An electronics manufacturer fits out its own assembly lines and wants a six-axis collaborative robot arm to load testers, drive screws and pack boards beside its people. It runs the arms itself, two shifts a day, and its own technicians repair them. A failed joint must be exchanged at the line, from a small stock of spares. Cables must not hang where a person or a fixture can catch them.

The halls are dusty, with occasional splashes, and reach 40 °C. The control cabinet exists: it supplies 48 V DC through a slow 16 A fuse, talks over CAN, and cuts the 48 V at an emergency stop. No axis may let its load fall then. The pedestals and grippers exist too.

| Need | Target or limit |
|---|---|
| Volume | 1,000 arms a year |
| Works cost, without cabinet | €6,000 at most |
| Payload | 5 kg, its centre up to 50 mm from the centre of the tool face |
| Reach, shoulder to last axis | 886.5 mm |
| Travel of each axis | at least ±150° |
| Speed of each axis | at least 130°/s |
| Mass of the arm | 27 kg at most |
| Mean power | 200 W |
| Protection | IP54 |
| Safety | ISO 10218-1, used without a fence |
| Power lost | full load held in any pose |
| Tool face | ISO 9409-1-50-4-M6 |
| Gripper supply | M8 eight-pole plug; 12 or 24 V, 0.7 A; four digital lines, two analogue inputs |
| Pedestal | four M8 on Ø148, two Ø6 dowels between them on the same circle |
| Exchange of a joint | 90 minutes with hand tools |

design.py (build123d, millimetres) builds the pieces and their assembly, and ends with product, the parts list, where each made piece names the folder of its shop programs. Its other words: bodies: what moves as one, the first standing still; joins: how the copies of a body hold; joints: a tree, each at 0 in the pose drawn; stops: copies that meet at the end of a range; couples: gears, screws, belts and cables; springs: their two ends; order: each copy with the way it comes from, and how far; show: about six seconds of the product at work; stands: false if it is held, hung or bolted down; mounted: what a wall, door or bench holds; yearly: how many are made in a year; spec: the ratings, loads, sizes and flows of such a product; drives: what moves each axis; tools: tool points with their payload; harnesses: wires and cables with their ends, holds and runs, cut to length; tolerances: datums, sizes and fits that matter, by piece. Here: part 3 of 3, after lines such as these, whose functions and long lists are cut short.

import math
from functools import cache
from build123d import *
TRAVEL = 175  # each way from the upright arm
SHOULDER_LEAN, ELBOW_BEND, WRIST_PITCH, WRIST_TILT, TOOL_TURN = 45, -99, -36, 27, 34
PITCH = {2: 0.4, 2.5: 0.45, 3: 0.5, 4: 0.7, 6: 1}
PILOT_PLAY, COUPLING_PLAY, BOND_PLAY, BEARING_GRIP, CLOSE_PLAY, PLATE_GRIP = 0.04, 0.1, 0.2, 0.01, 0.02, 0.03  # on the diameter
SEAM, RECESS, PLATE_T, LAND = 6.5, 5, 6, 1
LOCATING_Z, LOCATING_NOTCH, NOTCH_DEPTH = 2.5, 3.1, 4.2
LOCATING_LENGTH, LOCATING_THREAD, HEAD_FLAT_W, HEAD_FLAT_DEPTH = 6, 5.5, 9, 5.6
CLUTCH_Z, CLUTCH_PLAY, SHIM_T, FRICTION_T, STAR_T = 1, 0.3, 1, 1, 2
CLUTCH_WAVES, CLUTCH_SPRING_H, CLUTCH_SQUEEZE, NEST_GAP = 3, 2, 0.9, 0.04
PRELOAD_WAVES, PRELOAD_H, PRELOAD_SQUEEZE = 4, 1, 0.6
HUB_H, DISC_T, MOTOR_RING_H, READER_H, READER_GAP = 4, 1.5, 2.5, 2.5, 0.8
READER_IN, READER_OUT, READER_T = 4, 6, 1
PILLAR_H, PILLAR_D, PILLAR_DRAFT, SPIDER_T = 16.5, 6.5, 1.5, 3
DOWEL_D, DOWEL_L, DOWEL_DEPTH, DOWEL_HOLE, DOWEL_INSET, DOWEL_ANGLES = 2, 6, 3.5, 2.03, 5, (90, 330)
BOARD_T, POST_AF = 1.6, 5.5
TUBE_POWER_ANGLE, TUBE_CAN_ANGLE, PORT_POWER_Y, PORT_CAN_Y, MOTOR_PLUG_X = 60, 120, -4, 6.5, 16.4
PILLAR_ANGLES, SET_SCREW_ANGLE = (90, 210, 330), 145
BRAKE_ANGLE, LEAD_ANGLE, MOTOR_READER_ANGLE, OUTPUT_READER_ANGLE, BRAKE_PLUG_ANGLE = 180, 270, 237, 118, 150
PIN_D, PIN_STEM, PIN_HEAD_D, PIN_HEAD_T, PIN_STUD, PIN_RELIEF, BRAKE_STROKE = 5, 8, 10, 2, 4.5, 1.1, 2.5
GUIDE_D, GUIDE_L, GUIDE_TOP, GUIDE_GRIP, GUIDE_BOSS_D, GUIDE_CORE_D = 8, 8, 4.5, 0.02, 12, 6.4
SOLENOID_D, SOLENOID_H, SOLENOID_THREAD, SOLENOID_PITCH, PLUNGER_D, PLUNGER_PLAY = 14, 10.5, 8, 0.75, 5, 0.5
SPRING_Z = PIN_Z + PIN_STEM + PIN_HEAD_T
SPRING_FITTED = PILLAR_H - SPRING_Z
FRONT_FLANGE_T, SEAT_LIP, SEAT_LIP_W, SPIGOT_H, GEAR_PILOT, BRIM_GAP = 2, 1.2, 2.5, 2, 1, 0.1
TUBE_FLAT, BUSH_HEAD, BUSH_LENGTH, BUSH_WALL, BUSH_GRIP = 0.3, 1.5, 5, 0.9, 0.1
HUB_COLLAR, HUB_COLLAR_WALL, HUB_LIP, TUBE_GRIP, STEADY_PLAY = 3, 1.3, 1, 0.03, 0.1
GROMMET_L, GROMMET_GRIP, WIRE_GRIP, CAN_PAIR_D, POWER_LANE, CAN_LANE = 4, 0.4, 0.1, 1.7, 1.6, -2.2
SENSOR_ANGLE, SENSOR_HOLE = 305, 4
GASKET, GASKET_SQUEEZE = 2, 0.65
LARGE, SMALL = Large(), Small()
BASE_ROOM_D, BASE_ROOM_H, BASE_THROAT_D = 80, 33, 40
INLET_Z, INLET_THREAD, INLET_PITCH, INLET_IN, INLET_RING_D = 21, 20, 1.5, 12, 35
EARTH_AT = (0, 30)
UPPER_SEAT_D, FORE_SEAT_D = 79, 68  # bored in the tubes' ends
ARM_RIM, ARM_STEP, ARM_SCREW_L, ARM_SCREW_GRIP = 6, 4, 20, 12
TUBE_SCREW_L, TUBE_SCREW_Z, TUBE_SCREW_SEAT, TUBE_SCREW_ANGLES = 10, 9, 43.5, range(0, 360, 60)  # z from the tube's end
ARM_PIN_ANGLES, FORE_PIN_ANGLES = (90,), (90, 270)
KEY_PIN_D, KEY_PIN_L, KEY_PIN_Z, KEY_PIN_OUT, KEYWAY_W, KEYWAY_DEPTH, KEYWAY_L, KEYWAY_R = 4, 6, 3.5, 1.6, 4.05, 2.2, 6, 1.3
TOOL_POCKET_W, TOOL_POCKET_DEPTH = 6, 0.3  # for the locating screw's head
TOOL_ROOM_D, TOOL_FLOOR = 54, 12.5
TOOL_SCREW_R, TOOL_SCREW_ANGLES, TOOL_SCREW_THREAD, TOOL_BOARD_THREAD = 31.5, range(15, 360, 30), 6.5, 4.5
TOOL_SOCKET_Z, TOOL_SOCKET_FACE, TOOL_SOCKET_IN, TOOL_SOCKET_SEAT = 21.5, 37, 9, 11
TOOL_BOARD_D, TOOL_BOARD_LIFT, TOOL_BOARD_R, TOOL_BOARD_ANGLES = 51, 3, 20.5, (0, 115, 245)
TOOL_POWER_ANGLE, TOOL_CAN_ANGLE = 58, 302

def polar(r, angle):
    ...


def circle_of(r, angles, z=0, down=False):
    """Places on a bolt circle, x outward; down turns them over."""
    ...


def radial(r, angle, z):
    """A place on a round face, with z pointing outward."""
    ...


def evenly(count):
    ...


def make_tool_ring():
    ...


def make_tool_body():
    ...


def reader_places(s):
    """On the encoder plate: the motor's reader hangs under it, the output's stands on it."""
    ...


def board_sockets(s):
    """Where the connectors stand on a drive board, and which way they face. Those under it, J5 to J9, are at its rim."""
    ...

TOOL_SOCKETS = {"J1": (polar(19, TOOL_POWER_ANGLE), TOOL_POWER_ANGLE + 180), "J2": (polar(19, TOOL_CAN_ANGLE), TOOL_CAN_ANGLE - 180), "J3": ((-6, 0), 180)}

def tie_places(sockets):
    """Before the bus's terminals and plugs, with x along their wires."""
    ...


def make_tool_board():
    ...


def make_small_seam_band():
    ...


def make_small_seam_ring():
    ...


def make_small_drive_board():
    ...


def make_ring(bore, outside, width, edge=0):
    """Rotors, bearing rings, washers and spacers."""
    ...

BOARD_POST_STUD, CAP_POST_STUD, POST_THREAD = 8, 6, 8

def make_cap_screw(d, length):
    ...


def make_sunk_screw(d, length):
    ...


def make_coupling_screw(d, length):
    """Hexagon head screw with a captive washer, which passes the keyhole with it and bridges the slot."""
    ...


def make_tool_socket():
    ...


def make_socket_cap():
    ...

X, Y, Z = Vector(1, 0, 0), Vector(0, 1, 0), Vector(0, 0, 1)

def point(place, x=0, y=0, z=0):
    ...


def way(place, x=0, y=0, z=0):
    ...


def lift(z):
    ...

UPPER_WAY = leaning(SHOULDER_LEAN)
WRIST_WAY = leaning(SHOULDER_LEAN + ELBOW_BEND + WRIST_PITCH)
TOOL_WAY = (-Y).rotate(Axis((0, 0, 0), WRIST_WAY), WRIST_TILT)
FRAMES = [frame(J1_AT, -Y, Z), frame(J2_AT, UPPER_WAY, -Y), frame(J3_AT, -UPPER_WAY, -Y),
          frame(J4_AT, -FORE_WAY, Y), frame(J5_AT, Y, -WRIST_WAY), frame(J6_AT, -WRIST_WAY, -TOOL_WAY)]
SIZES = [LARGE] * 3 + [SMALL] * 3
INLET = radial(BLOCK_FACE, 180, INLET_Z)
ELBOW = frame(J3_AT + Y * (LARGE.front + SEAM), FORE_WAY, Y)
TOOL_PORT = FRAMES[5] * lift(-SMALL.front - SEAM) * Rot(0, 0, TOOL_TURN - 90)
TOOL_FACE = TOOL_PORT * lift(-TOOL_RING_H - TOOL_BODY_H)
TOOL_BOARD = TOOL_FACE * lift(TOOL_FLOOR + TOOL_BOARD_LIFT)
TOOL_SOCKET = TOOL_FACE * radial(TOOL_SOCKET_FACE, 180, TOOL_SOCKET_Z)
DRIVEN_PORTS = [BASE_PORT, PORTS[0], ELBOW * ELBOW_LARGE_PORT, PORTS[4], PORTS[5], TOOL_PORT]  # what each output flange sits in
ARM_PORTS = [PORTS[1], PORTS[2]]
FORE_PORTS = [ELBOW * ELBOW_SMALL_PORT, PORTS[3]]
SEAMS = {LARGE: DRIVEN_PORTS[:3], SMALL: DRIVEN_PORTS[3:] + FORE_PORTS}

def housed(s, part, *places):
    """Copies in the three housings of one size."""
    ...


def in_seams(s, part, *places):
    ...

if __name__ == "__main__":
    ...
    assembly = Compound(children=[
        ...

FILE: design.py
        *housed(SMALL, make_small_drive_board(), lift(SMALL.board_z)),  # Small drive board
        *housed(SMALL, make_cap_screw(3, 6), *circle_of(SMALL.pillar_r, PILLAR_ANGLES, SMALL.board_z + BOARD_T)),  # Board screw
        *in_seams(SMALL, make_coupling_screw(SMALL.bolt, SMALL.coupling_l), *circle_of(SMALL.coupling_r, SMALL.coupling_angles, PLATE_T - RECESS)),  # Small coupling screw
        *[port * radial(SMALL.nose_d / 2 - TOOL_POCKET_DEPTH * (port is TOOL_PORT), 0, -LOCATING_Z) * make_cap_screw(3, LOCATING_LENGTH) for port in SEAMS[SMALL]],  # Small locating screw
        *in_seams(SMALL, make_small_seam_band(), lift(SEAM / 2)),  # Small seam band
        *in_seams(SMALL, make_small_seam_ring(), lift(SEAM / 2) * Rot(0, 0, 180)),  # Small seam ring
        TOOL_PORT * make_tool_ring(),  # Tool ring-1
        TOOL_FACE * make_tool_body(),  # Tool body-1
        *[TOOL_PORT * place * make_sunk_screw(2.5, 12) for place in circle_of(TOOL_SCREW_R, TOOL_SCREW_ANGLES, -RECESS)],  # Tool screw
        *[TOOL_FACE * place * make_ring(2.2, 4, TOOL_BOARD_LIFT) for place in circle_of(TOOL_BOARD_R, TOOL_BOARD_ANGLES, TOOL_FLOOR)],  # Tool board spacer
        TOOL_BOARD * make_tool_board(),  # Tool board-1
        *[TOOL_BOARD * place * make_cap_screw(2, 8) for place in circle_of(TOOL_BOARD_R, TOOL_BOARD_ANGLES, BOARD_T)],  # Tool board screw
        TOOL_SOCKET * make_tool_socket(),  # Tool socket-1
        TOOL_SOCKET * lift(2) * make_socket_cap(),  # Socket cap-1
    ])


# ---- Pieces
ORANGE, BLACK_PLASTIC, BLACK_METAL = "#f98a16 paint", "black plastic", "black anodised"


def made(name, material, finish, **more):
    return {name: {"folder": name.lower().replace(" ", "_"), "material": material, "finish": finish, **more}}


def unit(what, material, finish, grams, **more):
    return {"bought": what, "material": material, "finish": finish, "grams": grams, **more}


def black_screw(what):
    return {"bought": what, "finish": "blackened steel"}


def thread(male, d, start, end, pitch=None):
    return {"male": male, "d": d, "pitch": pitch or PITCH[d], "from": list(start), "to": list(end)}


def post(length, stud):
    return unit(f"hexagon spacer M3x{length:g} male-female", "brass C360", "nickel", round(0.2 * length, 1),
                threads=[thread(True, 3, (0, 0, 0), (0, 0, -stud)), thread(False, 3, (0, 0, length), (0, 0, length - POST_THREAD))])


def module_pieces(s):
    n, pick = s.name, lambda large, small: large if s is LARGE else small
    gear = f"strain wave reducer SHG-{s.gear_size}-{s.ratio - 1} with crossed roller bearing, solid cam bored {s.end_d} K6 to order"
    motor = pick("frameless servo motor 85x26, 48 V 12 A, 1.5 N m rated at 3100 rpm, 4.5 peak, 3700 rpm unloaded, 10k thermistor in the winding",
                 "frameless servo motor 50x14, 48 V 2.8 A, 0.35 N m rated at 3100 rpm, 1 peak, 3700 rpm unloaded, 10k thermistor in the winding")
    set_screw = [thread(False, 3, (s.ring_seat_d / 2 + 3, 0, HUB_H / 2), (s.ring_seat_d / 2, 0, HUB_H / 2))]
    spline_threads = [thread(False, s.bolt, (*polar(s.flange_r, a), 0), (*polar(s.flange_r, a), s.spline_w)) for a in s.flange_angles]
    return {
        **made(f"{n} housing", "aluminium A380", ORANGE),
        **made(f"{n} cap", "PC-ABS", BLACK_PLASTIC),
        **made(f"{n} output flange", "steel C45", "blackened steel"),
        **made(f"{n} tube hub", "aluminium 6061-T6", "aluminium"),
        **made(f"{n} wire tube", "stainless steel 304", "stainless steel"),
        **made(f"{n} wire bush", "acetal (POM)", "white plastic"),
        **made(f"{n} wire grommet", "silicone", "white rubber"),
        **made(f"{n} motor shaft", "alloy steel 42CrMo4", "steel"),
        **made(f"{n} front plate", "aluminium 6061-T6", "aluminium"),
        **made(f"{n} rear plate", "aluminium A380", "aluminium"),
        **made(f"{n} brake star", "steel C45", "blackened steel"),
        **made(f"{n} friction plate", "phosphor bronze", "bronze"),
        **made(f"{n} encoder plate", "aluminium 5052-H32", "aluminium"),
        **made(f"{n} drive board", "FR4", "green plastic"),
        **made(f"{n} seam band", "rubber NBR", "black rubber"),
        **made(f"{n} seam ring", "stainless spring steel 301", "chrome", flexible=True),  # polished bright, not plated
        f"{n} flexspline": unit(gear, "steel", "steel", pick(115, 47)),
        f"{n} crossed roller outer ring": unit(gear, "steel", "blackened steel", pick(600, 185)),
        f"{n} crossed roller inner ring": unit(gear, "steel", "steel", pick(400, 115)),
        f"{n} circular spline": unit(gear, "steel", "steel", pick(185, 46), threads=spline_threads),
        f"{n} wave generator": unit(gear, "steel", "steel", pick(160, 32)),
        f"{n} stator": unit(motor, "copper", "copper", pick(640, 115)),  # laminated iron under its copper
        f"{n} rotor": unit(motor, "steel", "nickel", pick(235, 40)),  # with its magnets
        f"{n} bearing inner ring": {"bought": f"BEARING {s.bearing}"},
        f"{n} bearing outer ring": {"bought": f"BEARING {s.bearing}"},
        f"{n} shaft seal": unit(f"radial shaft seal {s.bearing_bore}x{s.seal_d}x{s.seal_w}", "rubber NBR", "black rubber", pick(4, 2)),
        f"{n} inner seal": unit(f"radial shaft seal {s.journal_d}x{s.inner_seal_d}x{s.inner_seal_w}", "rubber NBR", "black rubber", pick(2, 1)),
        f"{n} circlip": unit(f"circlip DIN 471 {s.end_d}x{s.clip_t}", "spring steel", "blackened steel", pick(2, 1), flexible=True),
        f"{n} shaft snap ring": unit(f"circlip without lugs for shafts, snap ring SW {s.bearing_bore}", "spring steel", "blackened steel", pick(1.3, 0.9), flexible=True),
        f"{n} bore snap ring": unit(f"circlip without lugs for bores, snap ring SB {s.bearing_d}", "spring steel", "blackened steel", pick(2.9, 1.2), flexible=True),
        f"{n} cap gasket": unit(f"EPDM sponge cord {GASKET}x{GASKET}, joined to a ring of {s.lip_d:.0f}", "foam", "black rubber", pick(0.7, 0.5)),
        f"{n} wave washer": unit(f"nested wave spring {s.end_d}x{s.clutch_d}, {s.wave_turns} turns of {s.wave_t}, free {CLUTCH_SPRING_H + CLUTCH_SQUEEZE}, {s.wave_force} N at {CLUTCH_SPRING_H} mm",
                                 "spring steel", "steel", pick(4.3, 0.8), flexible=True),
        f"{n} clutch shim": unit(f"shim ring DIN 988 {s.end_d}x{s.shim_d}x{SHIM_T}, picked to set the slip torque", "spring steel", "steel", pick(4, 1.4)),
        f"{n} preload washer": unit(f"bearing preload wave washer for a {s.bearing_d} bore, {s.preload} N at {PRELOAD_H} mm", "spring steel", "steel", pick(0.7, 0.3), flexible=True),
        f"{n} motor encoder ring": unit(f"absolute magnetic encoder ring, bore {s.journal_d}", "steel", "steel", pick(13, 7)),
        f"{n} output encoder ring": unit(f"absolute magnetic encoder ring on hub, bore {s.ring_seat_d}", "steel", "steel", pick(13, 7), threads=set_screw),
        f"{n} steady bush": unit(f"flanged polymer plain bush {s.tube_d}x{s.tube_d + 2}x{SPIDER_T + 1}", "acetal (POM)", "grey plastic", pick(0.6, 0.4)),
        f"{n} board post": post(s.board_post, BOARD_POST_STUD),
        f"{n} cap post": post(s.post_l, CAP_POST_STUD),
        f"{n} cap screw": black_screw("ISO4762 M3x8"),
        f"{n} gear screw": black_screw(f"ISO4762 M{s.bolt}x{s.gear_screw_l}"),
        f"{n} flange screw": black_screw(f"ISO4762 M{s.bolt}x{s.flange_screw_l}"),
        f"{n} hub screw": {"bought": f"ISO10642 M{s.hub_screw}x{s.hub_screw_l}", "finish": "zinc steel"},
        f"{n} coupling screw": unit(f"hexagon head screw M{s.bolt}x{s.coupling_l} {s.coupling_grade} with captive washer, ISO 10644", "steel", "blackened steel", pick(2.4, 1.1),
                                    threads=[thread(True, s.bolt, (0, 0, 0), (0, 0, -s.coupling_l))]),
        f"{n} locating screw": black_screw(f"ISO4762 M3x{LOCATING_LENGTH}"),
    }


def press_fits(s):
    """Limits about the drawn sizes that leave the loosest pair tight: both plates in the stator's bore, the wire tube in its hub, the cam on its seat."""
    spigot = s.stator_d + PLATE_GRIP
    seats = {"housing": (s.stator_d, s.stack_z, "JS7"),
             "front plate": (spigot, FRONT_FLANGE_T + SPIGOT_H, "js6"),
             "rear plate": (spigot, -SPIGOT_H / 2, "js6"),
             "tube hub": (s.hub_bore, s.hub_t, "JS7"),
             "wire tube": (s.hub_bore + TUBE_GRIP, HUB_COLLAR, "js6"),
             "motor shaft": (s.end_d + BEARING_GRIP, s.cam_z + s.cam_l / 2 - s.shaft_z, "js5")}
    return {f"{s.name} {piece}": {"features": [{"at": [d / 2, 0, z], "size": size}]} for piece, (d, z, size) in seats.items()}


SOLENOID = "tubular pull solenoid 12 V, pulls 1.2 N at 2.5 mm with 0.8 A, holds 3 N at 1 W"
PIECES = {
    **made("Base", "aluminium 6061-T6", BLACK_METAL),
    **made("Base cover", "aluminium 5052-H32", BLACK_METAL),
    **made("Base seam ring", "stainless spring steel 301", "blackened steel", flexible=True),
    **made("Arm flange", "aluminium 6061-T6", ORANGE),
    **made("Collar", "PC-ABS", BLACK_PLASTIC),
    **made("Upper tube", "aluminium 6063-T6", ORANGE),
    **made("Elbow", "aluminium A356", ORANGE),
    **made("Forearm flange", "aluminium 6061-T6", BLACK_METAL),
    **made("Forearm tube", "aluminium 6063-T6", ORANGE),
    **made("Tool ring", "aluminium 6061-T6", BLACK_METAL),
    **made("Tool body", "aluminium 6061-T6", BLACK_METAL),
    **made("Tool board", "FR4", "green plastic"),
    **made("Heat bridge", "aluminium 6063-T6", "aluminium"),
    **module_pieces(LARGE),
    **module_pieces(SMALL),

    **made("Brake pin", "case-hardening steel 16MnCr5", "steel", threads=[thread(True, 3, (0, 0, PIN_STEM + PIN_HEAD_T + PIN_RELIEF), (0, 0, PIN_STEM + PIN_HEAD_T + PIN_STUD))]),
    **made("Brake spring", "spring steel", "steel"),
    "Brake pin guide": unit(f"hardened press-fit bush DIN 179 {PIN_D}x{GUIDE_D}x{GUIDE_L}", "steel", "steel", 1.9),
    "Brake solenoid": unit(SOLENOID, "steel", "zinc steel", 10, threads=[thread(True, SOLENOID_THREAD, (0, 0, 0), (0, 0, -SPIDER_T), SOLENOID_PITCH)]),
    "Brake plunger": unit(SOLENOID, "steel", "steel", 2.5, threads=[thread(False, 3, (0, 0, -SPIDER_T - SPRING_FITTED), (0, 0, PIN_STUD + 1.5 - SPIDER_T - SPRING_FITTED))]),
    # The motor's encoder commutates from power-up and gives the joint's fine angle; the output's tells which turn the motor is on, and watches it
    "Motor encoder reader": unit("absolute magnetic encoder readhead 3.3 V 17 bit, with leads", "FR4", "green plastic", 1),
    "Output encoder reader": unit("absolute magnetic encoder readhead 3.3 V 19 bit, with leads", "FR4", "green plastic", 1),
    "Plate dowel": {"bought": f"ISO2338 {DOWEL_D}x{DOWEL_L}"},
    "Arm pin": {"bought": f"ISO2338 {KEY_PIN_D}x{KEY_PIN_L}"},
    "Tube screw": black_screw(f"ISO4762 M{LARGE.bolt}x{TUBE_SCREW_L}"),
    "Forearm snap ring": unit(f"circlip without lugs for bores, snap ring SB {FORE_SEAT_D}", "spring steel", "blackened steel", 5.5, flexible=True),
    "Heat bridge screw": black_screw("ISO4762 M3x8"),
    "Thermal gap filler": unit("insulating thermal gap filler, 3.5 W/m K, dispensed, cures in place to a pad", "silicone", "grey rubber", 1.5),
    "Forearm key pin": {"bought": f"ISO2338 {KEY_PIN_D}x{KEY_PIN_L}"},
    "Board screw": {"bought": "ISO4762 M3x6"},
    "Plate screw": black_screw("ISO4762 M3x10"),
    "Reader screw": {"bought": "ISO4762 M2x4"},
    "Output ring screw": black_screw("ISO4026 M3x3"),
    "Cover screw": black_screw("ISO10642 M3x8"),
    "Earth screw": {"bought": "ISO4762 M4x8"},
    "Earth washer": unit("serrated lock washer DIN 6798 A4.3", "spring steel", "zinc steel", 0.2),  # drawn without its teeth
    "Arm screw": black_screw(f"ISO4762 M{LARGE.bolt}x{ARM_SCREW_L}"),
    "Arm locating screw": black_screw(f"ISO4762 M3x{LOCATING_LENGTH}"),
    "Tool screw": {"bought": "ISO10642 M2.5x12", "finish": "zinc steel"},
    "Tool board screw": {"bought": "ISO4762 M2x8"},
    "Tool board spacer": unit("round spacer 2.2x4x3", "PA6", "white plastic", 0.1),
    "Base socket": unit("round panel connector, 5 poles, 48 V 25 A, IP67, with leads", "brass C360", "nickel", 70,
                        threads=[thread(True, INLET_THREAD, (0, 0, 0), (0, 0, -INLET_IN), INLET_PITCH)]),
    "Tool socket": unit("M8 panel connector, 8 poles, 30 V 1.5 A, with leads", "brass C360", "nickel", 5,
                        threads=[thread(True, 8, (0, 0, 0), (0, 0, -TOOL_SOCKET_IN), 0.5), thread(True, 8, (0, 0, 2), (0, 0, 9), 1)]),
    "Socket cap": unit("knurled sealing cap for M8 connector", "brass C360", "nickel", 4, threads=[thread(False, 8, (0, 0, 0), (0, 0, 8), 1)]),
}

# ---- Which copies belong to which module
SHARED = {"Plate screw": 4, "Plate dowel": 2, "Output ring screw": 1, "Motor encoder reader": 1, "Output encoder reader": 1, "Reader screw": 4,
          "Brake solenoid": 1, "Brake plunger": 1, "Brake spring": 1, "Brake pin": 1, "Brake pin guide": 1, "Board screw": 3,
          "Heat bridge": 1, "Heat bridge screw": 2, "Thermal gap filler": 1}


def numbered(name, count, lot=0):
    return [f"{name}-{lot * count + i + 1}" for i in range(count)]


def of(k, *kinds):
    """The copies of these kinds in module k, counted from 0 at the base."""
    s, copies = SIZES[k], []
    counts = {"cap screw": len(s.post_angles), "cap post": len(s.post_angles), "gear screw": s.gear_screws, "flange screw": len(s.flange_angles),
              "hub screw": 6, "board post": 3, "bearing inner ring": 2, "bearing outer ring": 2, "circlip": 2, "friction plate": 2}
    for kind in kinds:
        copies += numbered(kind, SHARED[kind], k) if kind in SHARED else numbered(f"{s.name} {kind}", counts.get(kind, 1), k % 3)
    return copies


def seam_copies(s, lot):
    """Coupling screws, locating screw, band and ring of one seam."""
    ring = f"Small seam ring-{lot + 1}" if s is SMALL else f"Large seam ring-{lot}" if lot else "Base seam ring-1"
    return numbered(f"{s.name} coupling screw", len(s.coupling_angles), lot), f"{s.name} locating screw-{lot + 1}", f"{s.name} seam band-{lot + 1}", ring


LINKS = ["base", "shoulder", "upper arm", "forearm", "wrist 1", "wrist 2", "tool end"]
HOUSED_IN = ["shoulder", "upper arm", "upper arm", "forearm", "wrist 1", "wrist 2"]
OUTPUT_ON = ["base", "shoulder", "forearm", "wrist 1", "wrist 2", "tool end"]
AXES = [Z, -Y, -Y, -Y, WRIST_WAY, TOOL_WAY]
POSE = [0, SHOULDER_LEAN, ELBOW_BEND, WRIST_PITCH, WRIST_TILT, -TOOL_TURN]
NAMES = [f"J{k + 1}" for k in range(6)]

BODIES = {link: [] for link in LINKS}
BODIES["base"] += ["Base-1", "Base cover-1", "Base socket-1", "Earth screw-1", "Earth washer-1", *numbered("Cover screw", 4)]
BODIES["upper arm"] += ["Upper tube-1", *numbered("Arm flange", 2), *numbered("Collar", 2), *numbered("Arm screw", 2 * len(LARGE.coupling_angles)),
                        *numbered("Arm locating screw", 2), *numbered("Arm pin", 2), *numbered("Tube screw", 2 * len(TUBE_SCREW_ANGLES))]
BODIES["forearm"] += ["Elbow-1", "Forearm tube-1", *numbered("Forearm flange", 2), *numbered("Forearm key pin", 4), *numbered("Forearm snap ring", 2)]
BODIES["tool end"] += ["Tool body-1", "Tool ring-1", "Tool board-1", "Tool socket-1", "Socket cap-1", *numbered("Tool screw", 12),
                       *numbered("Tool board screw", 3), *numbered("Tool board spacer", 3)]
JOINS = [join for i in (1, 2) for join in ([f"Arm flange-{i}", "Upper tube-1", "glue"], [f"Forearm flange-{i}", "Forearm tube-1", "glue"],
                                           [f"Collar-{i}", f"Arm flange-{i}", "snap"])]
for end in range(2):
    JOINS.append([f"Arm pin-{end + 1}", f"Arm flange-{end + 1}", "press"])
    JOINS += [[pin, f"Forearm flange-{end + 1}", "press"] for pin in numbered("Forearm key pin", 2, end)]
for size, links in ((LARGE, OUTPUT_ON[:3]), (SMALL, OUTPUT_ON[3:] + ["forearm"] * 2)):
    for lot, link in enumerate(links):
        screws, locator, band, ring = seam_copies(size, lot)
        BODIES[link] += [*screws, locator, band, ring]
        JOINS.append([ring, band, "clamp"])

JOINTS = [{"name": NAMES[k], "type": "hinge", "on": LINKS[k], "moves": LINKS[k + 1], "at": point(FRAMES[k]), "axis": list(AXES[k]),
           "range": [-TRAVEL - POSE[k], TRAVEL - POSE[k]]} for k in range(6)]
COUPLES, DRIVES, SPRINGS, STOPS = [], [], [], []
for k, (name, size, module) in enumerate(zip(NAMES, SIZES, FRAMES)):
    rotor, star, brake, brake_at = f"{name} rotor", f"{name} brake star", f"{name} brake pin", polar(size.brake_r, BRAKE_ANGLE)
    BODIES[HOUSED_IN[k]] += of(k, "housing", "cap", "cap gasket", "cap screw", "cap post", "flexspline", "crossed roller outer ring", "gear screw", "front plate", "shaft seal",
                               "bearing outer ring", "bore snap ring", "preload washer", "stator", "rear plate", "Plate screw", "Plate dowel", "Brake pin guide", "encoder plate", "steady bush", "Motor encoder reader",
                               "Output encoder reader", "Reader screw", "Brake solenoid", "Brake spring", "board post", "drive board", "Board screw")
    BODIES[OUTPUT_ON[k]] += of(k, "output flange", "circular spline", "crossed roller inner ring", "flange screw", "tube hub", "hub screw", "wire tube",
                               "wire bush", "wire grommet", "inner seal", "output encoder ring", "Output ring screw")
    BODIES[rotor] = of(k, "motor shaft", "rotor", "wave generator", "circlip", "shaft snap ring", "bearing inner ring", "friction plate", "wave washer", "clutch shim", "motor encoder ring")
    BODIES[star] = of(k, "brake star")
    BODIES[brake] = of(k, "Brake plunger", "Brake pin")
    JOINS += [[*of(k, "stator", "housing"), "glue"], [*of(k, "rotor", "motor shaft"), "glue"], [*of(k, "wire tube", "tube hub"), "press"],
              [*of(k, "wave generator", "motor shaft"), "press"], [*of(k, "motor encoder ring", "motor shaft"), "glue"], [*of(k, "cap gasket", "cap"), "glue"],
              [of(k, "bearing outer ring")[0], *of(k, "front plate"), "press"], [*of(k, "front plate", "housing"), "press"], [*of(k, "rear plate", "housing"), "press"],
              [*of(k, "shaft seal", "front plate"), "press"], [*of(k, "inner seal", "output flange"), "press"], [*of(k, "steady bush", "encoder plate"), "press"],
              *[[piece, *of(k, "rear plate"), "press"] for piece in of(k, "Plate dowel", "Brake pin guide")],
              *[[bush, *of(k, "wire tube"), "press"] for bush in of(k, "wire bush", "wire grommet")],
              *[[inner, *of(k, "motor shaft"), "press"] for inner in of(k, "bearing inner ring")]]
    if size is LARGE:
        BODIES[HOUSED_IN[k]] += of(k, "Heat bridge", "Heat bridge screw", "Thermal gap filler")
        JOINS.append([*of(k, "Thermal gap filler", "Heat bridge"), "glue"])
    JOINTS += [{"name": rotor, "type": "hinge", "on": HOUSED_IN[k], "moves": rotor, "at": point(module), "axis": list(AXES[k])},
               {"name": star, "type": "hinge", "on": rotor, "moves": star, "at": point(module), "axis": list(AXES[k]),
                "holds_by": of(k, "friction plate", "brake star")[1:]},
               {"name": brake, "type": "slide", "on": HOUSED_IN[k], "moves": brake, "at": point(module, *brake_at, size.deck), "axis": way(module, z=-1),
                "range": [0, BRAKE_STROKE], "holds_by": of(k, "Brake solenoid", "Brake plunger")}]  # held up only while powered
    COUPLES.append({"follows": rotor, "drive": name, "ratio": size.ratio if HOUSED_IN[k] == LINKS[k] else -size.ratio,
                    "between": of(k, "wave generator", "circular spline"), "unit": True})
    DRIVES.append({"joint": name, "by": of(k, "stator", "rotor"), "rated": size.rated, "peak": size.peak, "speed": size.speed, "brake": True})
    SPRINGS.append({"copy": of(k, "Brake spring")[0], "from": [HOUSED_IN[k], point(module, *brake_at, size.spider_z)],
                    "to": [brake, point(module, *brake_at, size.deck + SPRING_Z)]})
    STOPS += [{"joint": brake, "at": at, "between": of(k, "Brake plunger", "Brake solenoid")} for at in (0, BRAKE_STROKE)]


# ---- Order of assembly
def put(copies, direction, travel, **more):
    return {"put": [copies] if isinstance(copies, str) else copies, "from": direction, "travel": travel, **more}


def group(name, first, *steps):
    return {"group": name, "steps": [{"put": [first]}, *steps]}


def module_steps(k):
    """One module, built and run in on the bench."""
    name, module = NAMES[k], FRAMES[k]
    back, front, one = way(module, z=1), way(module, z=-1), lambda kind: of(k, kind)[0]
    front_bearing, rear_bearing = map(list, zip(of(k, "bearing inner ring"), of(k, "bearing outer ring")))
    cooling = [put(of(k, kind), back, 50) for kind in ("Heat bridge", "Heat bridge screw", "Thermal gap filler") if SIZES[k] is LARGE]
    return [
        group(f"{name} front plate", one("front plate"), put(front_bearing, back, 30), put(one("bore snap ring"), back, 25)),  # pressed by its outer ring
        put(f"@{name} front plate", front, 60),
        put(one("stator"), back, 110),
        group(f"{name} shaft", one("motor shaft"), put(one("rotor"), back, 70), put(rear_bearing, back, 30)),  # pressed by its inner ring
        put(f"@{name} shaft", back, 150),  # on a mandrel, with a sleeve under the front bearing's inner ring
        put(one("shaft snap ring"), front, 50),
        put(one("preload washer"), back, 70),
        group(f"{name} rear plate", one("rear plate"), put(one("Brake pin guide"), back, 25), put(of(k, "Plate dowel"), back, 10)),
        put(f"@{name} rear plate", back, 70),
        put(of(k, "Plate screw"), back, 70),
        put(one("shaft seal"), front, 50),
        put(of(k, "flexspline", "crossed roller outer ring", "crossed roller inner ring", "circular spline", "wave generator"), front, 50),  # the shaft stands on its rear end
        put(of(k, "gear screw"), front, 50),
        put(of(k, "circlip")[0], front, 15),
        group(f"{name} output flange", one("output flange"), put(one("inner seal"), back, 15)),
        put(f"@{name} output flange", front, 25),
        put(of(k, "flange screw"), front, 30),
        put(one("clutch shim"), back, 60),
        put(one("wave washer"), back, 60),
        put(of(k, "friction plate")[0], back, 60),
        put(one("brake star"), back, 60),
        put(of(k, "friction plate")[1], back, 60),
        put(of(k, "circlip")[1], back, 60),
        put(one("motor encoder ring"), back, 60),
        group(f"{name} wire tube", one("tube hub"), put(one("wire tube"), back, 15)),
        put(f"@{name} wire tube", front, 140),
        put(of(k, "hub screw"), front, 20),
        group(f"{name} encoder plate", one("encoder plate"),
              put(one("steady bush"), front, 10),
              put(one("Motor encoder reader"), front, 10), put(of(k, "Reader screw")[:2], front, 10),
              put(one("Output encoder reader"), back, 10), put(of(k, "Reader screw")[2:], back, 10),
              put(of(k, "Brake solenoid", "Brake plunger"), back, 20), put(one("Brake spring"), front, 15), put(one("Brake pin"), front, 15)),
        put(f"@{name} encoder plate", back, 60),
        put(of(k, "board post"), back, 50),
        put(one("output encoder ring"), back, 40),
        put(one("Output ring screw"), way(module, *polar(1, SET_SCREW_ANGLE)), 60),
        put(one("wire grommet"), front, 15),
        put(one("wire bush"), back, 40),
        *cooling,
        put(one("drive board"), back, 40),
        put(of(k, "Board screw"), back, 40),
        put(of(k, "cap post"), back, 70),
    ]


def standing_screws(s, lot):
    return put(seam_copies(s, lot)[0], way(SEAMS[s][lot], z=1), 25)


def coupled(what, s, lot, side):
    """Heads through the keyholes, a twist, the locating screw, then band and ring. side: 1 if the flange comes, -1 if the port does."""
    port = SEAMS[s][lot]
    _, locator, band, ring = seam_copies(s, lot)
    return [put(what, way(port, z=side), 30, turn={"at": point(port), "axis": way(port, z=1), "angle": -side * s.twist}),
            put(locator, way(port, 1), 12),
            {"put": [band], "in_place": "opened"},  # stretched over the port beforehand, and slid home now
            {"put": [ring], "in_place": "opened"}]


def upper_tube_end(i):
    """The screws pass the tube with play, and are tightened once the bond has cured."""
    port, name = ARM_PORTS[i], f"upper arm end {i + 1}"
    screws = zip(numbered("Tube screw", len(TUBE_SCREW_ANGLES), i), TUBE_SCREW_ANGLES)
    return [group(name, f"Arm flange-{i + 1}", put(f"Arm pin-{i + 1}", way(port, *polar(1, *ARM_PIN_ANGLES)), 15)), put(f"@{name}", way(port, z=-1), 40),
            *[put(screw, way(port, *polar(1, angle)), 30) for screw, angle in screws]]


def arm_screws(i):
    """The collar has waited loose on the tube since before the flanges were bonded, and is snapped over the screws last."""
    port = ARM_PORTS[i]
    screws = zip(numbered("Arm screw", len(LARGE.coupling_angles), i), LARGE.coupling_angles)
    return [put(f"Arm locating screw-{i + 1}", way(port, 1), 20), *[{"put": [screw], "path": [way(port, z=30), way(port, *polar(40, angle))]} for screw, angle in screws],
            put(f"Collar-{i + 1}", way(port, z=1), 100)]


def forearm_end(i):
    port, name = FORE_PORTS[i], f"forearm end {i + 1}"
    pins = [put(pin, way(port, *polar(1, angle)), 15) for pin, angle in zip(numbered("Forearm key pin", 2, i), FORE_PIN_ANGLES)]
    return [group(name, f"Forearm flange-{i + 1}", *pins, put(f"Forearm snap ring-{i + 1}", way(port, z=1), 30)), put(f"@{name}", way(port, z=-1), 40)]


def module_group(k, *more):
    return group(NAMES[k], of(k, "housing")[0], *module_steps(k), *more)


def capped(k):
    back = way(FRAMES[k], z=1)
    return [group(f"{NAMES[k]} cap", *of(k, "cap"), put(of(k, "cap gasket"), way(FRAMES[k], z=-1), 10)),
            put(f"@{NAMES[k]} cap", back, 60), put(of(k, "cap screw"), back, 60)]


TOOL_BACK, SOCKET_OUT = way(TOOL_PORT, z=1), way(TOOL_SOCKET, z=1)
ORDER = [
    {"put": ["Base-1"]},
    put("Base socket-1", [-1, 0, 0], 30),
    put("Earth washer-1", [0, 0, -1], 50),
    put("Earth screw-1", [0, 0, -1], 50),
    standing_screws(LARGE, 0),
    module_group(0, standing_screws(LARGE, 1)), *coupled("@J1", LARGE, 0, 1),
    put("Base cover-1", [0, 0, -1], 15),
    put(numbered("Cover screw", 4), [0, 0, -1], 15),
    module_group(1), *coupled("@J2", LARGE, 1, 1),
    group("upper tube", "Upper tube-1", *upper_tube_end(0), *upper_tube_end(1)),  # both tubes cure on the bench, clamped against their flanges' shoulders
    put("@upper tube", list(UPPER_WAY), 20), *arm_screws(0),
    module_group(2), put("@J3", list(UPPER_WAY), 20), *arm_screws(1),
    group("elbow", "Elbow-1", standing_screws(LARGE, 2), standing_screws(SMALL, 3)), *coupled("@elbow", LARGE, 2, -1),
    group("forearm tube", "Forearm tube-1", *forearm_end(0), *forearm_end(1)),
    *coupled("@forearm tube", SMALL, 3, 1),
    module_group(3, standing_screws(SMALL, 4)), *coupled("@J4", SMALL, 4, -1),
    module_group(4, standing_screws(SMALL, 0)), *coupled("@J5", SMALL, 0, -1),
    module_group(5, standing_screws(SMALL, 1)), *coupled("@J6", SMALL, 1, -1),
    group("tool end", "Tool body-1",
          put(numbered("Tool board spacer", 3), TOOL_BACK, 25), put("Tool board-1", TOOL_BACK, 25), put(numbered("Tool board screw", 3), TOOL_BACK, 25),
          put("Tool socket-1", SOCKET_OUT, 20), put("Socket cap-1", SOCKET_OUT, 15),
          put("Tool ring-1", TOOL_BACK, 15), put(numbered("Tool screw", 12), TOOL_BACK, 25), standing_screws(SMALL, 2)),
    *coupled("@tool end", SMALL, 2, -1),
    *[step for k in range(6) for step in capped(k)],
]

# ---- Wiring
# 48 V comes from the cabinet's slow 16 A fuse through the base socket and goes from board to board, with CAN beside it.
# Each leg carries the rated currents of all drives behind it, up to that fuse; a move at full power is over in 2.5 s, which fuse and wire ride through.
# The cabinet's emergency stop slows the motors, then cuts the 48 V. Its resistor takes the braking energy.
# Each drive board makes 12 V, 1 A (gate drivers, solenoid) and 3.3 V, 0.15 A (controller, encoders, CAN).
# The 12 V shuts off under 41.6 V, more than a motor gives back at full speed (40 V), so every brake pin drops without the controller.
# J1 and J2 take the bus from the wire tube, J3 and J4 from the port; each wrist board has a slow fuse before its J1, and every board a clamp diode.
# J5 feeds the motor (12 A and 19 A peak in the large joints, 2.8 A and 3.9 A peak in the small ones),
# J6 and J7 read the motor's and the output's encoder, and J8 switches the brake's solenoid (0.8 A to pull in, then pulsed down to 0.25 A).
# The motor backs the star off the pin before the solenoid pulls, and a quarter turn at low current then proves that the pin is up.
# J9 reads the winding's thermistor, and a second one lies among the transistors: the drive stops at 110 C in the winding or 90 C at the bridges.
# In each joint the bus is held by a tie on the board and by the grommet in the hub, and twists between them: 1300 degrees a metre in the large, 1750 in the small.
# The tool board ends the CAN bus, and gives the tool socket four digital lines, two analogue inputs and 0.8 A at a choice of 0, 12 or 24 V.
# It reads that supply back, and switches it off when a short has held it under 8 V for 3 ms, or an overload a tenth low for 1 s.
MAIN_FUSE, WRIST_FUSE, BRAKE_AMPS, TOOL_AMPS, TOOL_BUS_AMPS = 16, 8, 0.8, 0.8, 0.5
MOTOR_ENCODER_NETS = ["+3V3", "GND", "SCK", "MISO", "MOSI", "CS_MOTOR"]
OUTPUT_ENCODER_NETS = ["+3V3", "GND", "SCK", "MISO", "MOSI", "CS"]
TOOL_NETS = ["GND", "TOOL_V", "IO2", "IO3", "IO0", "AI1", "IO1", "AI0"]
TOOL_COLOURS = ["white", "brown", "green", "yellow", "grey", "pink", "blue", "red"]

# Cut lengths of each module's leads; of the bus in a wire tube, and outside the tubes from the base out: power, CAN
LEAD_LENGTHS = {LARGE: {"motor": 54, "motor encoder": 42, "output encoder": 40, "brake": 37, "thermistor": 50},
                SMALL: {"motor": 72, "motor encoder": 27, "output encoder": 25, "brake": 21, "thermistor": 45}}
TUBE_LENGTHS = {LARGE: (152, 149), SMALL: (111, 120)}
BUS_LENGTHS = [(90, 90), (80, 75), (455, 440), (425, 420), (60, 60), (60, 60), (19, 19)]
EARTH_LENGTH, TOOL_LEAD_LENGTH = 80, 16
TERMINAL_WIRE_Z, TERMINAL_GAP, PLUG_WIRE_Z, PLUG_GAP = 3.5, 2, 1.7, 3.7  # the wires' height over the board, and their length to the tie
BUS_WIRES = ["1.5 mm2 {} PTFE flex"] * 4 + ["AWG18 {} PTFE flex"] * 3  # thin-walled and slippery: they bear 1645 and 2022 degrees a metre
BUS_AMPS = [min(MAIN_FUSE, sum(s.amps for s in SIZES[k:]) + TOOL_BUS_AMPS) for k in range(7)]


def harness(name, after, start, end, runs, wires, holds=None):
    """Runs from end a to end b; wires are (net, size and colour, amps), pin to pin."""
    return {"name": name, "after": after, "ends": {"a": start, "b": end}, "holds": holds or {}, "runs": runs,
            "wires": [[net, f"a.{pin}", f"b.{pin}", kind, amps] for pin, (net, kind, amps) in enumerate(wires, 1)]}


def stretch(start, length, points, end, cover=None):
    return {"via": [start, length, *map(list, points), end], **({"cover": cover} if cover else {})}


def on_board(k, ref, **more):
    return {"board": of(k, "drive board")[0], "ref": ref, **more}


def lead(copy, place, pitch):
    """Wires that leave a bought unit along a place's x."""
    return {"on": copy, "by": "lead", "at": point(place), "out": way(place, 1), "row": way(place, y=1), "pitch": pitch}


def module_leads(k):
    s, module = SIZES[k], FRAMES[k]
    spot = lambda r, angle, z: point(module, *polar(r, angle), z)
    under, over = (module * lift(s.spider_z) * place * Pos(READER_OUT, 0, READER_H / 2) for place in reader_places(s))
    winding = module * Rot(0, 0, LEAD_ANGLE) * Pos(s.lead_r, 0, s.winding_top) * Rot(0, -90, 0)
    sensor = module * Rot(0, 0, SENSOR_ANGLE) * Pos(s.sensor_r, 0, s.winding_top) * Rot(0, -90, 0)
    coil = module * Pos(*polar(s.brake_r, BRAKE_ANGLE), s.spider_top + 2.5) * Rot(0, 0, BRAKE_PLUG_ANGLE - 20) * Pos(SOLENOID_D / 2, 0, 0)
    signals = lambda nets: [(net, f"AWG30 {colour} silicone", 0.05) for net, colour in zip(nets, ("red", "black", "green", "yellow", "blue", "white"))]
    phases = [(net, f"AWG{16 if s is LARGE else 22} {colour} silicone", s.amps) for net, colour in zip("UVW", ("red", "yellow", "black"))]
    rim = s.board_d / 2 - 1
    if s is LARGE:  # its plug enters from the side, above the housing's rim
        motor_way = [spot(s.lead_r + 2, LEAD_ANGLE, s.deck + 3), point(module, -15, -s.plug_r, s.board_z - 12)]
    else:  # a loop along the wall lets the plug go in before the board goes on
        motor_way = [spot(s.plug_r, LEAD_ANGLE - 15, s.deck + 4), spot(s.plug_r + 3, LEAD_ANGLE - 50, s.deck + 8), spot(s.plug_r, LEAD_ANGLE - 15, s.deck + 13)]
    leads = {
        "motor": (lead(*of(k, "stator"), winding, 3 if s is LARGE else 2.5), "J5", motor_way, phases),
        "motor encoder": (lead(*of(k, "Motor encoder reader"), under, 0.9), "J6", [spot(rim, MOTOR_READER_ANGLE, s.board_z - 9)], signals(MOTOR_ENCODER_NETS)),
        "output encoder": (lead(*of(k, "Output encoder reader"), over, 0.9), "J7", [spot(rim, OUTPUT_READER_ANGLE, s.board_z - 8)], signals(OUTPUT_ENCODER_NETS)),
        "brake": (lead(*of(k, "Brake solenoid"), coil, 1.2), "J8", [spot(rim, BRAKE_PLUG_ANGLE + 5, s.board_z - 8)],
                  [("+12V", "AWG28 red silicone", BRAKE_AMPS), ("BRAKE", "AWG28 black silicone", BRAKE_AMPS)]),
        "thermistor": (lead(*of(k, "stator"), sensor, 0.9), "J9", [spot(s.sensor_r + 1, SENSOR_ANGLE, s.deck + 3), spot(rim, s.sensor_plug_angle, s.board_z - 8)],
                       [(net, "AWG30 white silicone", 0.01) for net in ("T_MOTOR", "GND")])}
    after = lambda name: of(k, "Output ring screw" if name == "motor" and s is SMALL else "Board screw")[0]
    return [harness(f"{NAMES[k]} {name}", after(name), start, on_board(k, ref, fitted_in_place=name == "motor"),
                    [stretch("a", LEAD_LENGTHS[s][name], points, "b", "sleeve" if name in ("motor", "thermistor") else None)], wires) for name, (start, ref, points, wires) in leads.items()]


def lane(k, can, z):
    """On a wire pair's way through joint k; z counts from the end of the hub's collar."""
    return point(DRIVEN_PORTS[k], 0, CAN_LANE if can else POWER_LANE, z - RECESS - HUB_COLLAR)


def grommet(k, can):
    return {"by": of(k, "wire grommet")[0], "at": lane(k, can, (GROMMET_L - BUSH_HEAD) / 2), "along": way(FRAMES[k], z=1)}


def through_tube(k, can):
    """An end on a drive board, and the way from it down the wire tube."""
    s, top = SIZES[k], SIZES[k].board_z + BOARD_T
    angle = TUBE_CAN_ANGLE + 10 if can else TUBE_POWER_ANGLE
    mouth = polar(-CAN_LANE, angle + 35) if can else polar(POWER_LANE, angle - 75)
    return (on_board(k, "J2", fitted_in_place=True) if can else on_board(k, "J1", out=way(FRAMES[k], *polar(-1, TUBE_POWER_ANGLE))),
            [point(FRAMES[k], *polar(s.tube_d / 2 - 2, angle), top + (1 if can else 2)), point(FRAMES[k], *mouth, s.board_z - 4), lane(k, can, 15)])


def through_port(k, can):
    """An end on a drive board, and the way from it past the motor and out of the port."""
    s, top = SIZES[k], SIZES[k].board_z + BOARD_T
    gap, side = s.board_d / 2 - 2, s.tube_d / 5 * (1 if can else -1)
    bow = (gap - 3, PORT_CAN_Y, top + 1) if can else (gap - 4, PORT_POWER_Y, top + 2.5)
    return (on_board(k, "J4", fitted_in_place=True) if can else on_board(k, "J3"),
            [point(FRAMES[k], *p) for p in (bow, (gap, bow[1], s.board_z - 4), (gap + 1, 1.5 * side, 14), (s.seat - 9, side / 2, 2))])


BOARDS = {of(k, "drive board")[0]: (FRAMES[k] * lift(s.board_z), board_sockets(s)) for k, s in enumerate(SIZES)} | {"Tool board-1": (TOOL_BOARD, TOOL_SOCKETS)}


def relief(end, height):
    """A cable tie holds the bus's wires to a board just before their terminal or plug."""
    if "board" in end:
        board, sockets = BOARDS[end["board"]]
        place = board * lift(BOARD_T + height) * tie_places(sockets)[end["ref"]]
        return {"tie": end["board"], "at": point(place), "along": way(place, 1), **({"after": end["after"]} if "after" in end else {})}


def in_base(can):
    return inlet_pins(*((2, 3) if can else (0, 1))), [(-BASE_ROOM_D / 2 + 5, 3 if can else -3, INLET_Z), (-8, 3 if can else -3, INLET_Z + 2)]


def inlet_pins(*numbers):
    pins = [Vector(point(INLET, *polar(5, evenly(5)[n]), -INLET_IN)) for n in numbers]
    return {"on": "Base socket-1", "by": "lead", "at": list(sum(pins, Vector()) / len(pins)), "out": [1, 0, 0], "pins": {str(n): list(pin) for n, pin in enumerate(pins, 1)}}


def in_tool_end(can):
    return {"board": "Tool board-1", "after": "Tool board screw-1", **({"ref": "J2"} if can else {"ref": "J1", "out": way(TOOL_BOARD, *polar(-1, TOOL_POWER_ANGLE))})}, []


def bus(can):
    """Power or CAN from board to board, each leg drawn in as its joint is coupled."""
    side = 4 if can else -4
    upper = [point(port, 0, side * turn, 50) for port, turn in zip(ARM_PORTS, (-1, 1))]
    fore = [point(ELBOW, 10, side, 28), point(FORE_PORTS[0], 0, side), point(FORE_PORTS[1], z=30)]
    # Name, step, first end, the way between, last end, the joint that it crosses
    legs = [("Base", "@J1", in_base(can), [], through_tube(0, can), 0),
            ("Shoulder", "@J2", through_port(0, can), [], through_tube(1, can), 1),
            ("Upper arm", "@J3", through_port(1, can), upper, through_port(2, can), None),
            ("Forearm", "@J4", through_tube(2, can), fore, through_port(3, can), 2),
            ("Wrist 1", "@J5", through_tube(3, can), [], through_port(4, can), 3),
            ("Wrist 2", "@J6", through_tube(4, can), [], through_port(5, can), 4),
            ("Tool", "@tool end", through_tube(5, can), [], in_tool_end(can), 5)]
    height, gap, bare, sleeved = (PLUG_WIRE_Z, PLUG_GAP, "twisted", "twisted sleeve") if can else (TERMINAL_WIRE_Z, TERMINAL_GAP, None, "sleeve")
    for (name, after, (start, out), between, (end, back), k), lengths, wire, amps in zip(legs, BUS_LENGTHS, BUS_WIRES, BUS_AMPS):
        holds = {f"relief {side}": relief(socket, height) for side, socket in zip("ab", (start, end)) if "board" in socket}
        first = "relief a" if "relief a" in holds else "a"
        cover = bare if name in ("Base", "Tool") else sleeved  # a sleeve guards the wires in the cast ports' windows
        if k is None:
            runs = [stretch(first, lengths[can], out + between + back[::-1], "relief b", cover)]
        else:
            holds["grommet"] = grommet(k, can)
            spans = [(TUBE_LENGTHS[SIZES[k]][can], bare), (lengths[can], cover)]
            (near, near_cover), (far, far_cover) = spans if HOUSED_IN[k] == LINKS[k] else spans[::-1]
            runs = [stretch(first, near, out, "grommet", near_cover), stretch("grommet", far, between + back[::-1], "relief b", far_cover)]
        runs += [stretch(side, gap, [], f"relief {side}", bare) for side in "ab" if f"relief {side}" in holds]
        plus = "FUSED>+48V" if start.get("board", "").startswith("Small") else "+48V"
        wires = [("CANH", "AWG26 white PTFE flex", 0.05), ("CANL", "AWG26 blue PTFE flex", 0.05)] if can else [(plus, wire.format("red"), amps), ("GND", wire.format("black"), amps)]
        yield harness(f"{name} {'CAN' if can else 'power'}", after, start, end, runs, wires, holds)


HARNESSES = [
    harness("Earth", "Earth screw-1", inlet_pins(4), {"on": "Earth screw-1", "by": "ring M4", "at": [*EARTH_AT, BASE_ROOM_H], "out": [*polar(1, 215), 0], "row": [0, 0, -1]},
            [stretch("a", EARTH_LENGTH, [[-BASE_ROOM_D / 2 + 4, 6, INLET_Z]], "b")], [("PE", "AWG16 green-yellow silicone", 0)]),
    *[leads for k in range(6) for leads in module_leads(k)],
    *bus(can=False),
    *bus(can=True),
    harness("Tool socket", "Tool socket-1",
            {"on": "Tool socket-1", "by": "lead", "at": point(TOOL_SOCKET, z=-TOOL_SOCKET_IN), "out": way(TOOL_SOCKET, z=-1),
             "pins": {str(n): point(TOOL_SOCKET, *polar(2, angle), -TOOL_SOCKET_IN) for n, angle in enumerate(evenly(8), 1)}},
            {"board": "Tool board-1", "ref": "J3", "fitted_in_place": True}, [stretch("a", TOOL_LEAD_LENGTH, [], "b")],
            [(net, f"AWG28 {colour} silicone", TOOL_AMPS if net in TOOL_NETS[:2] else 0.1) for net, colour in zip(TOOL_NETS, TOOL_COLOURS)]),
]

product = {
    "name": "Six-axis collaborative arm, 5 kg",
    "yearly": 1000,
    "pieces": PIECES,
    "tolerances": press_fits(LARGE) | press_fits(SMALL),
    "bodies": BODIES,
    "joins": JOINS,
    "joints": JOINTS,
    "couples": COUPLES,
    "drives": DRIVES,
    "springs": SPRINGS,
    "stops": STOPS,
    "harnesses": HARNESSES,
    "order": ORDER,
    "tools": [{"on": "Tool body-1", "at": point(TOOL_FACE), "payload_kg": 5}],
    "stands": False,
    "mounted": ["Base-1"],
    "show": [{"move": {"J1": -20, "J2": -50, "J3": 15, "J4": 35, "J5": 63, "J6": 0}, "seconds": 1.2},
             {"move": {"J2": -72, "J3": -5, "J4": 77, "J6": 90}, "seconds": 0.9},
             {"move": {"J2": -45, "J3": 45, "J4": 0}, "seconds": 0.9},
             {"move": {"J1": 160, "J6": -90}, "seconds": 1.9},
             {"move": {"J2": -85, "J3": 25, "J4": 60}, "seconds": 0.8},
             {"move": {name: 0 for name in NAMES}, "seconds": 1.7}],
    "spec": {"grams": 24000, "volts": 48, "watts": 200, "ip": 54, "mates": [["Tool body-1", "PCD 50"]]},
}
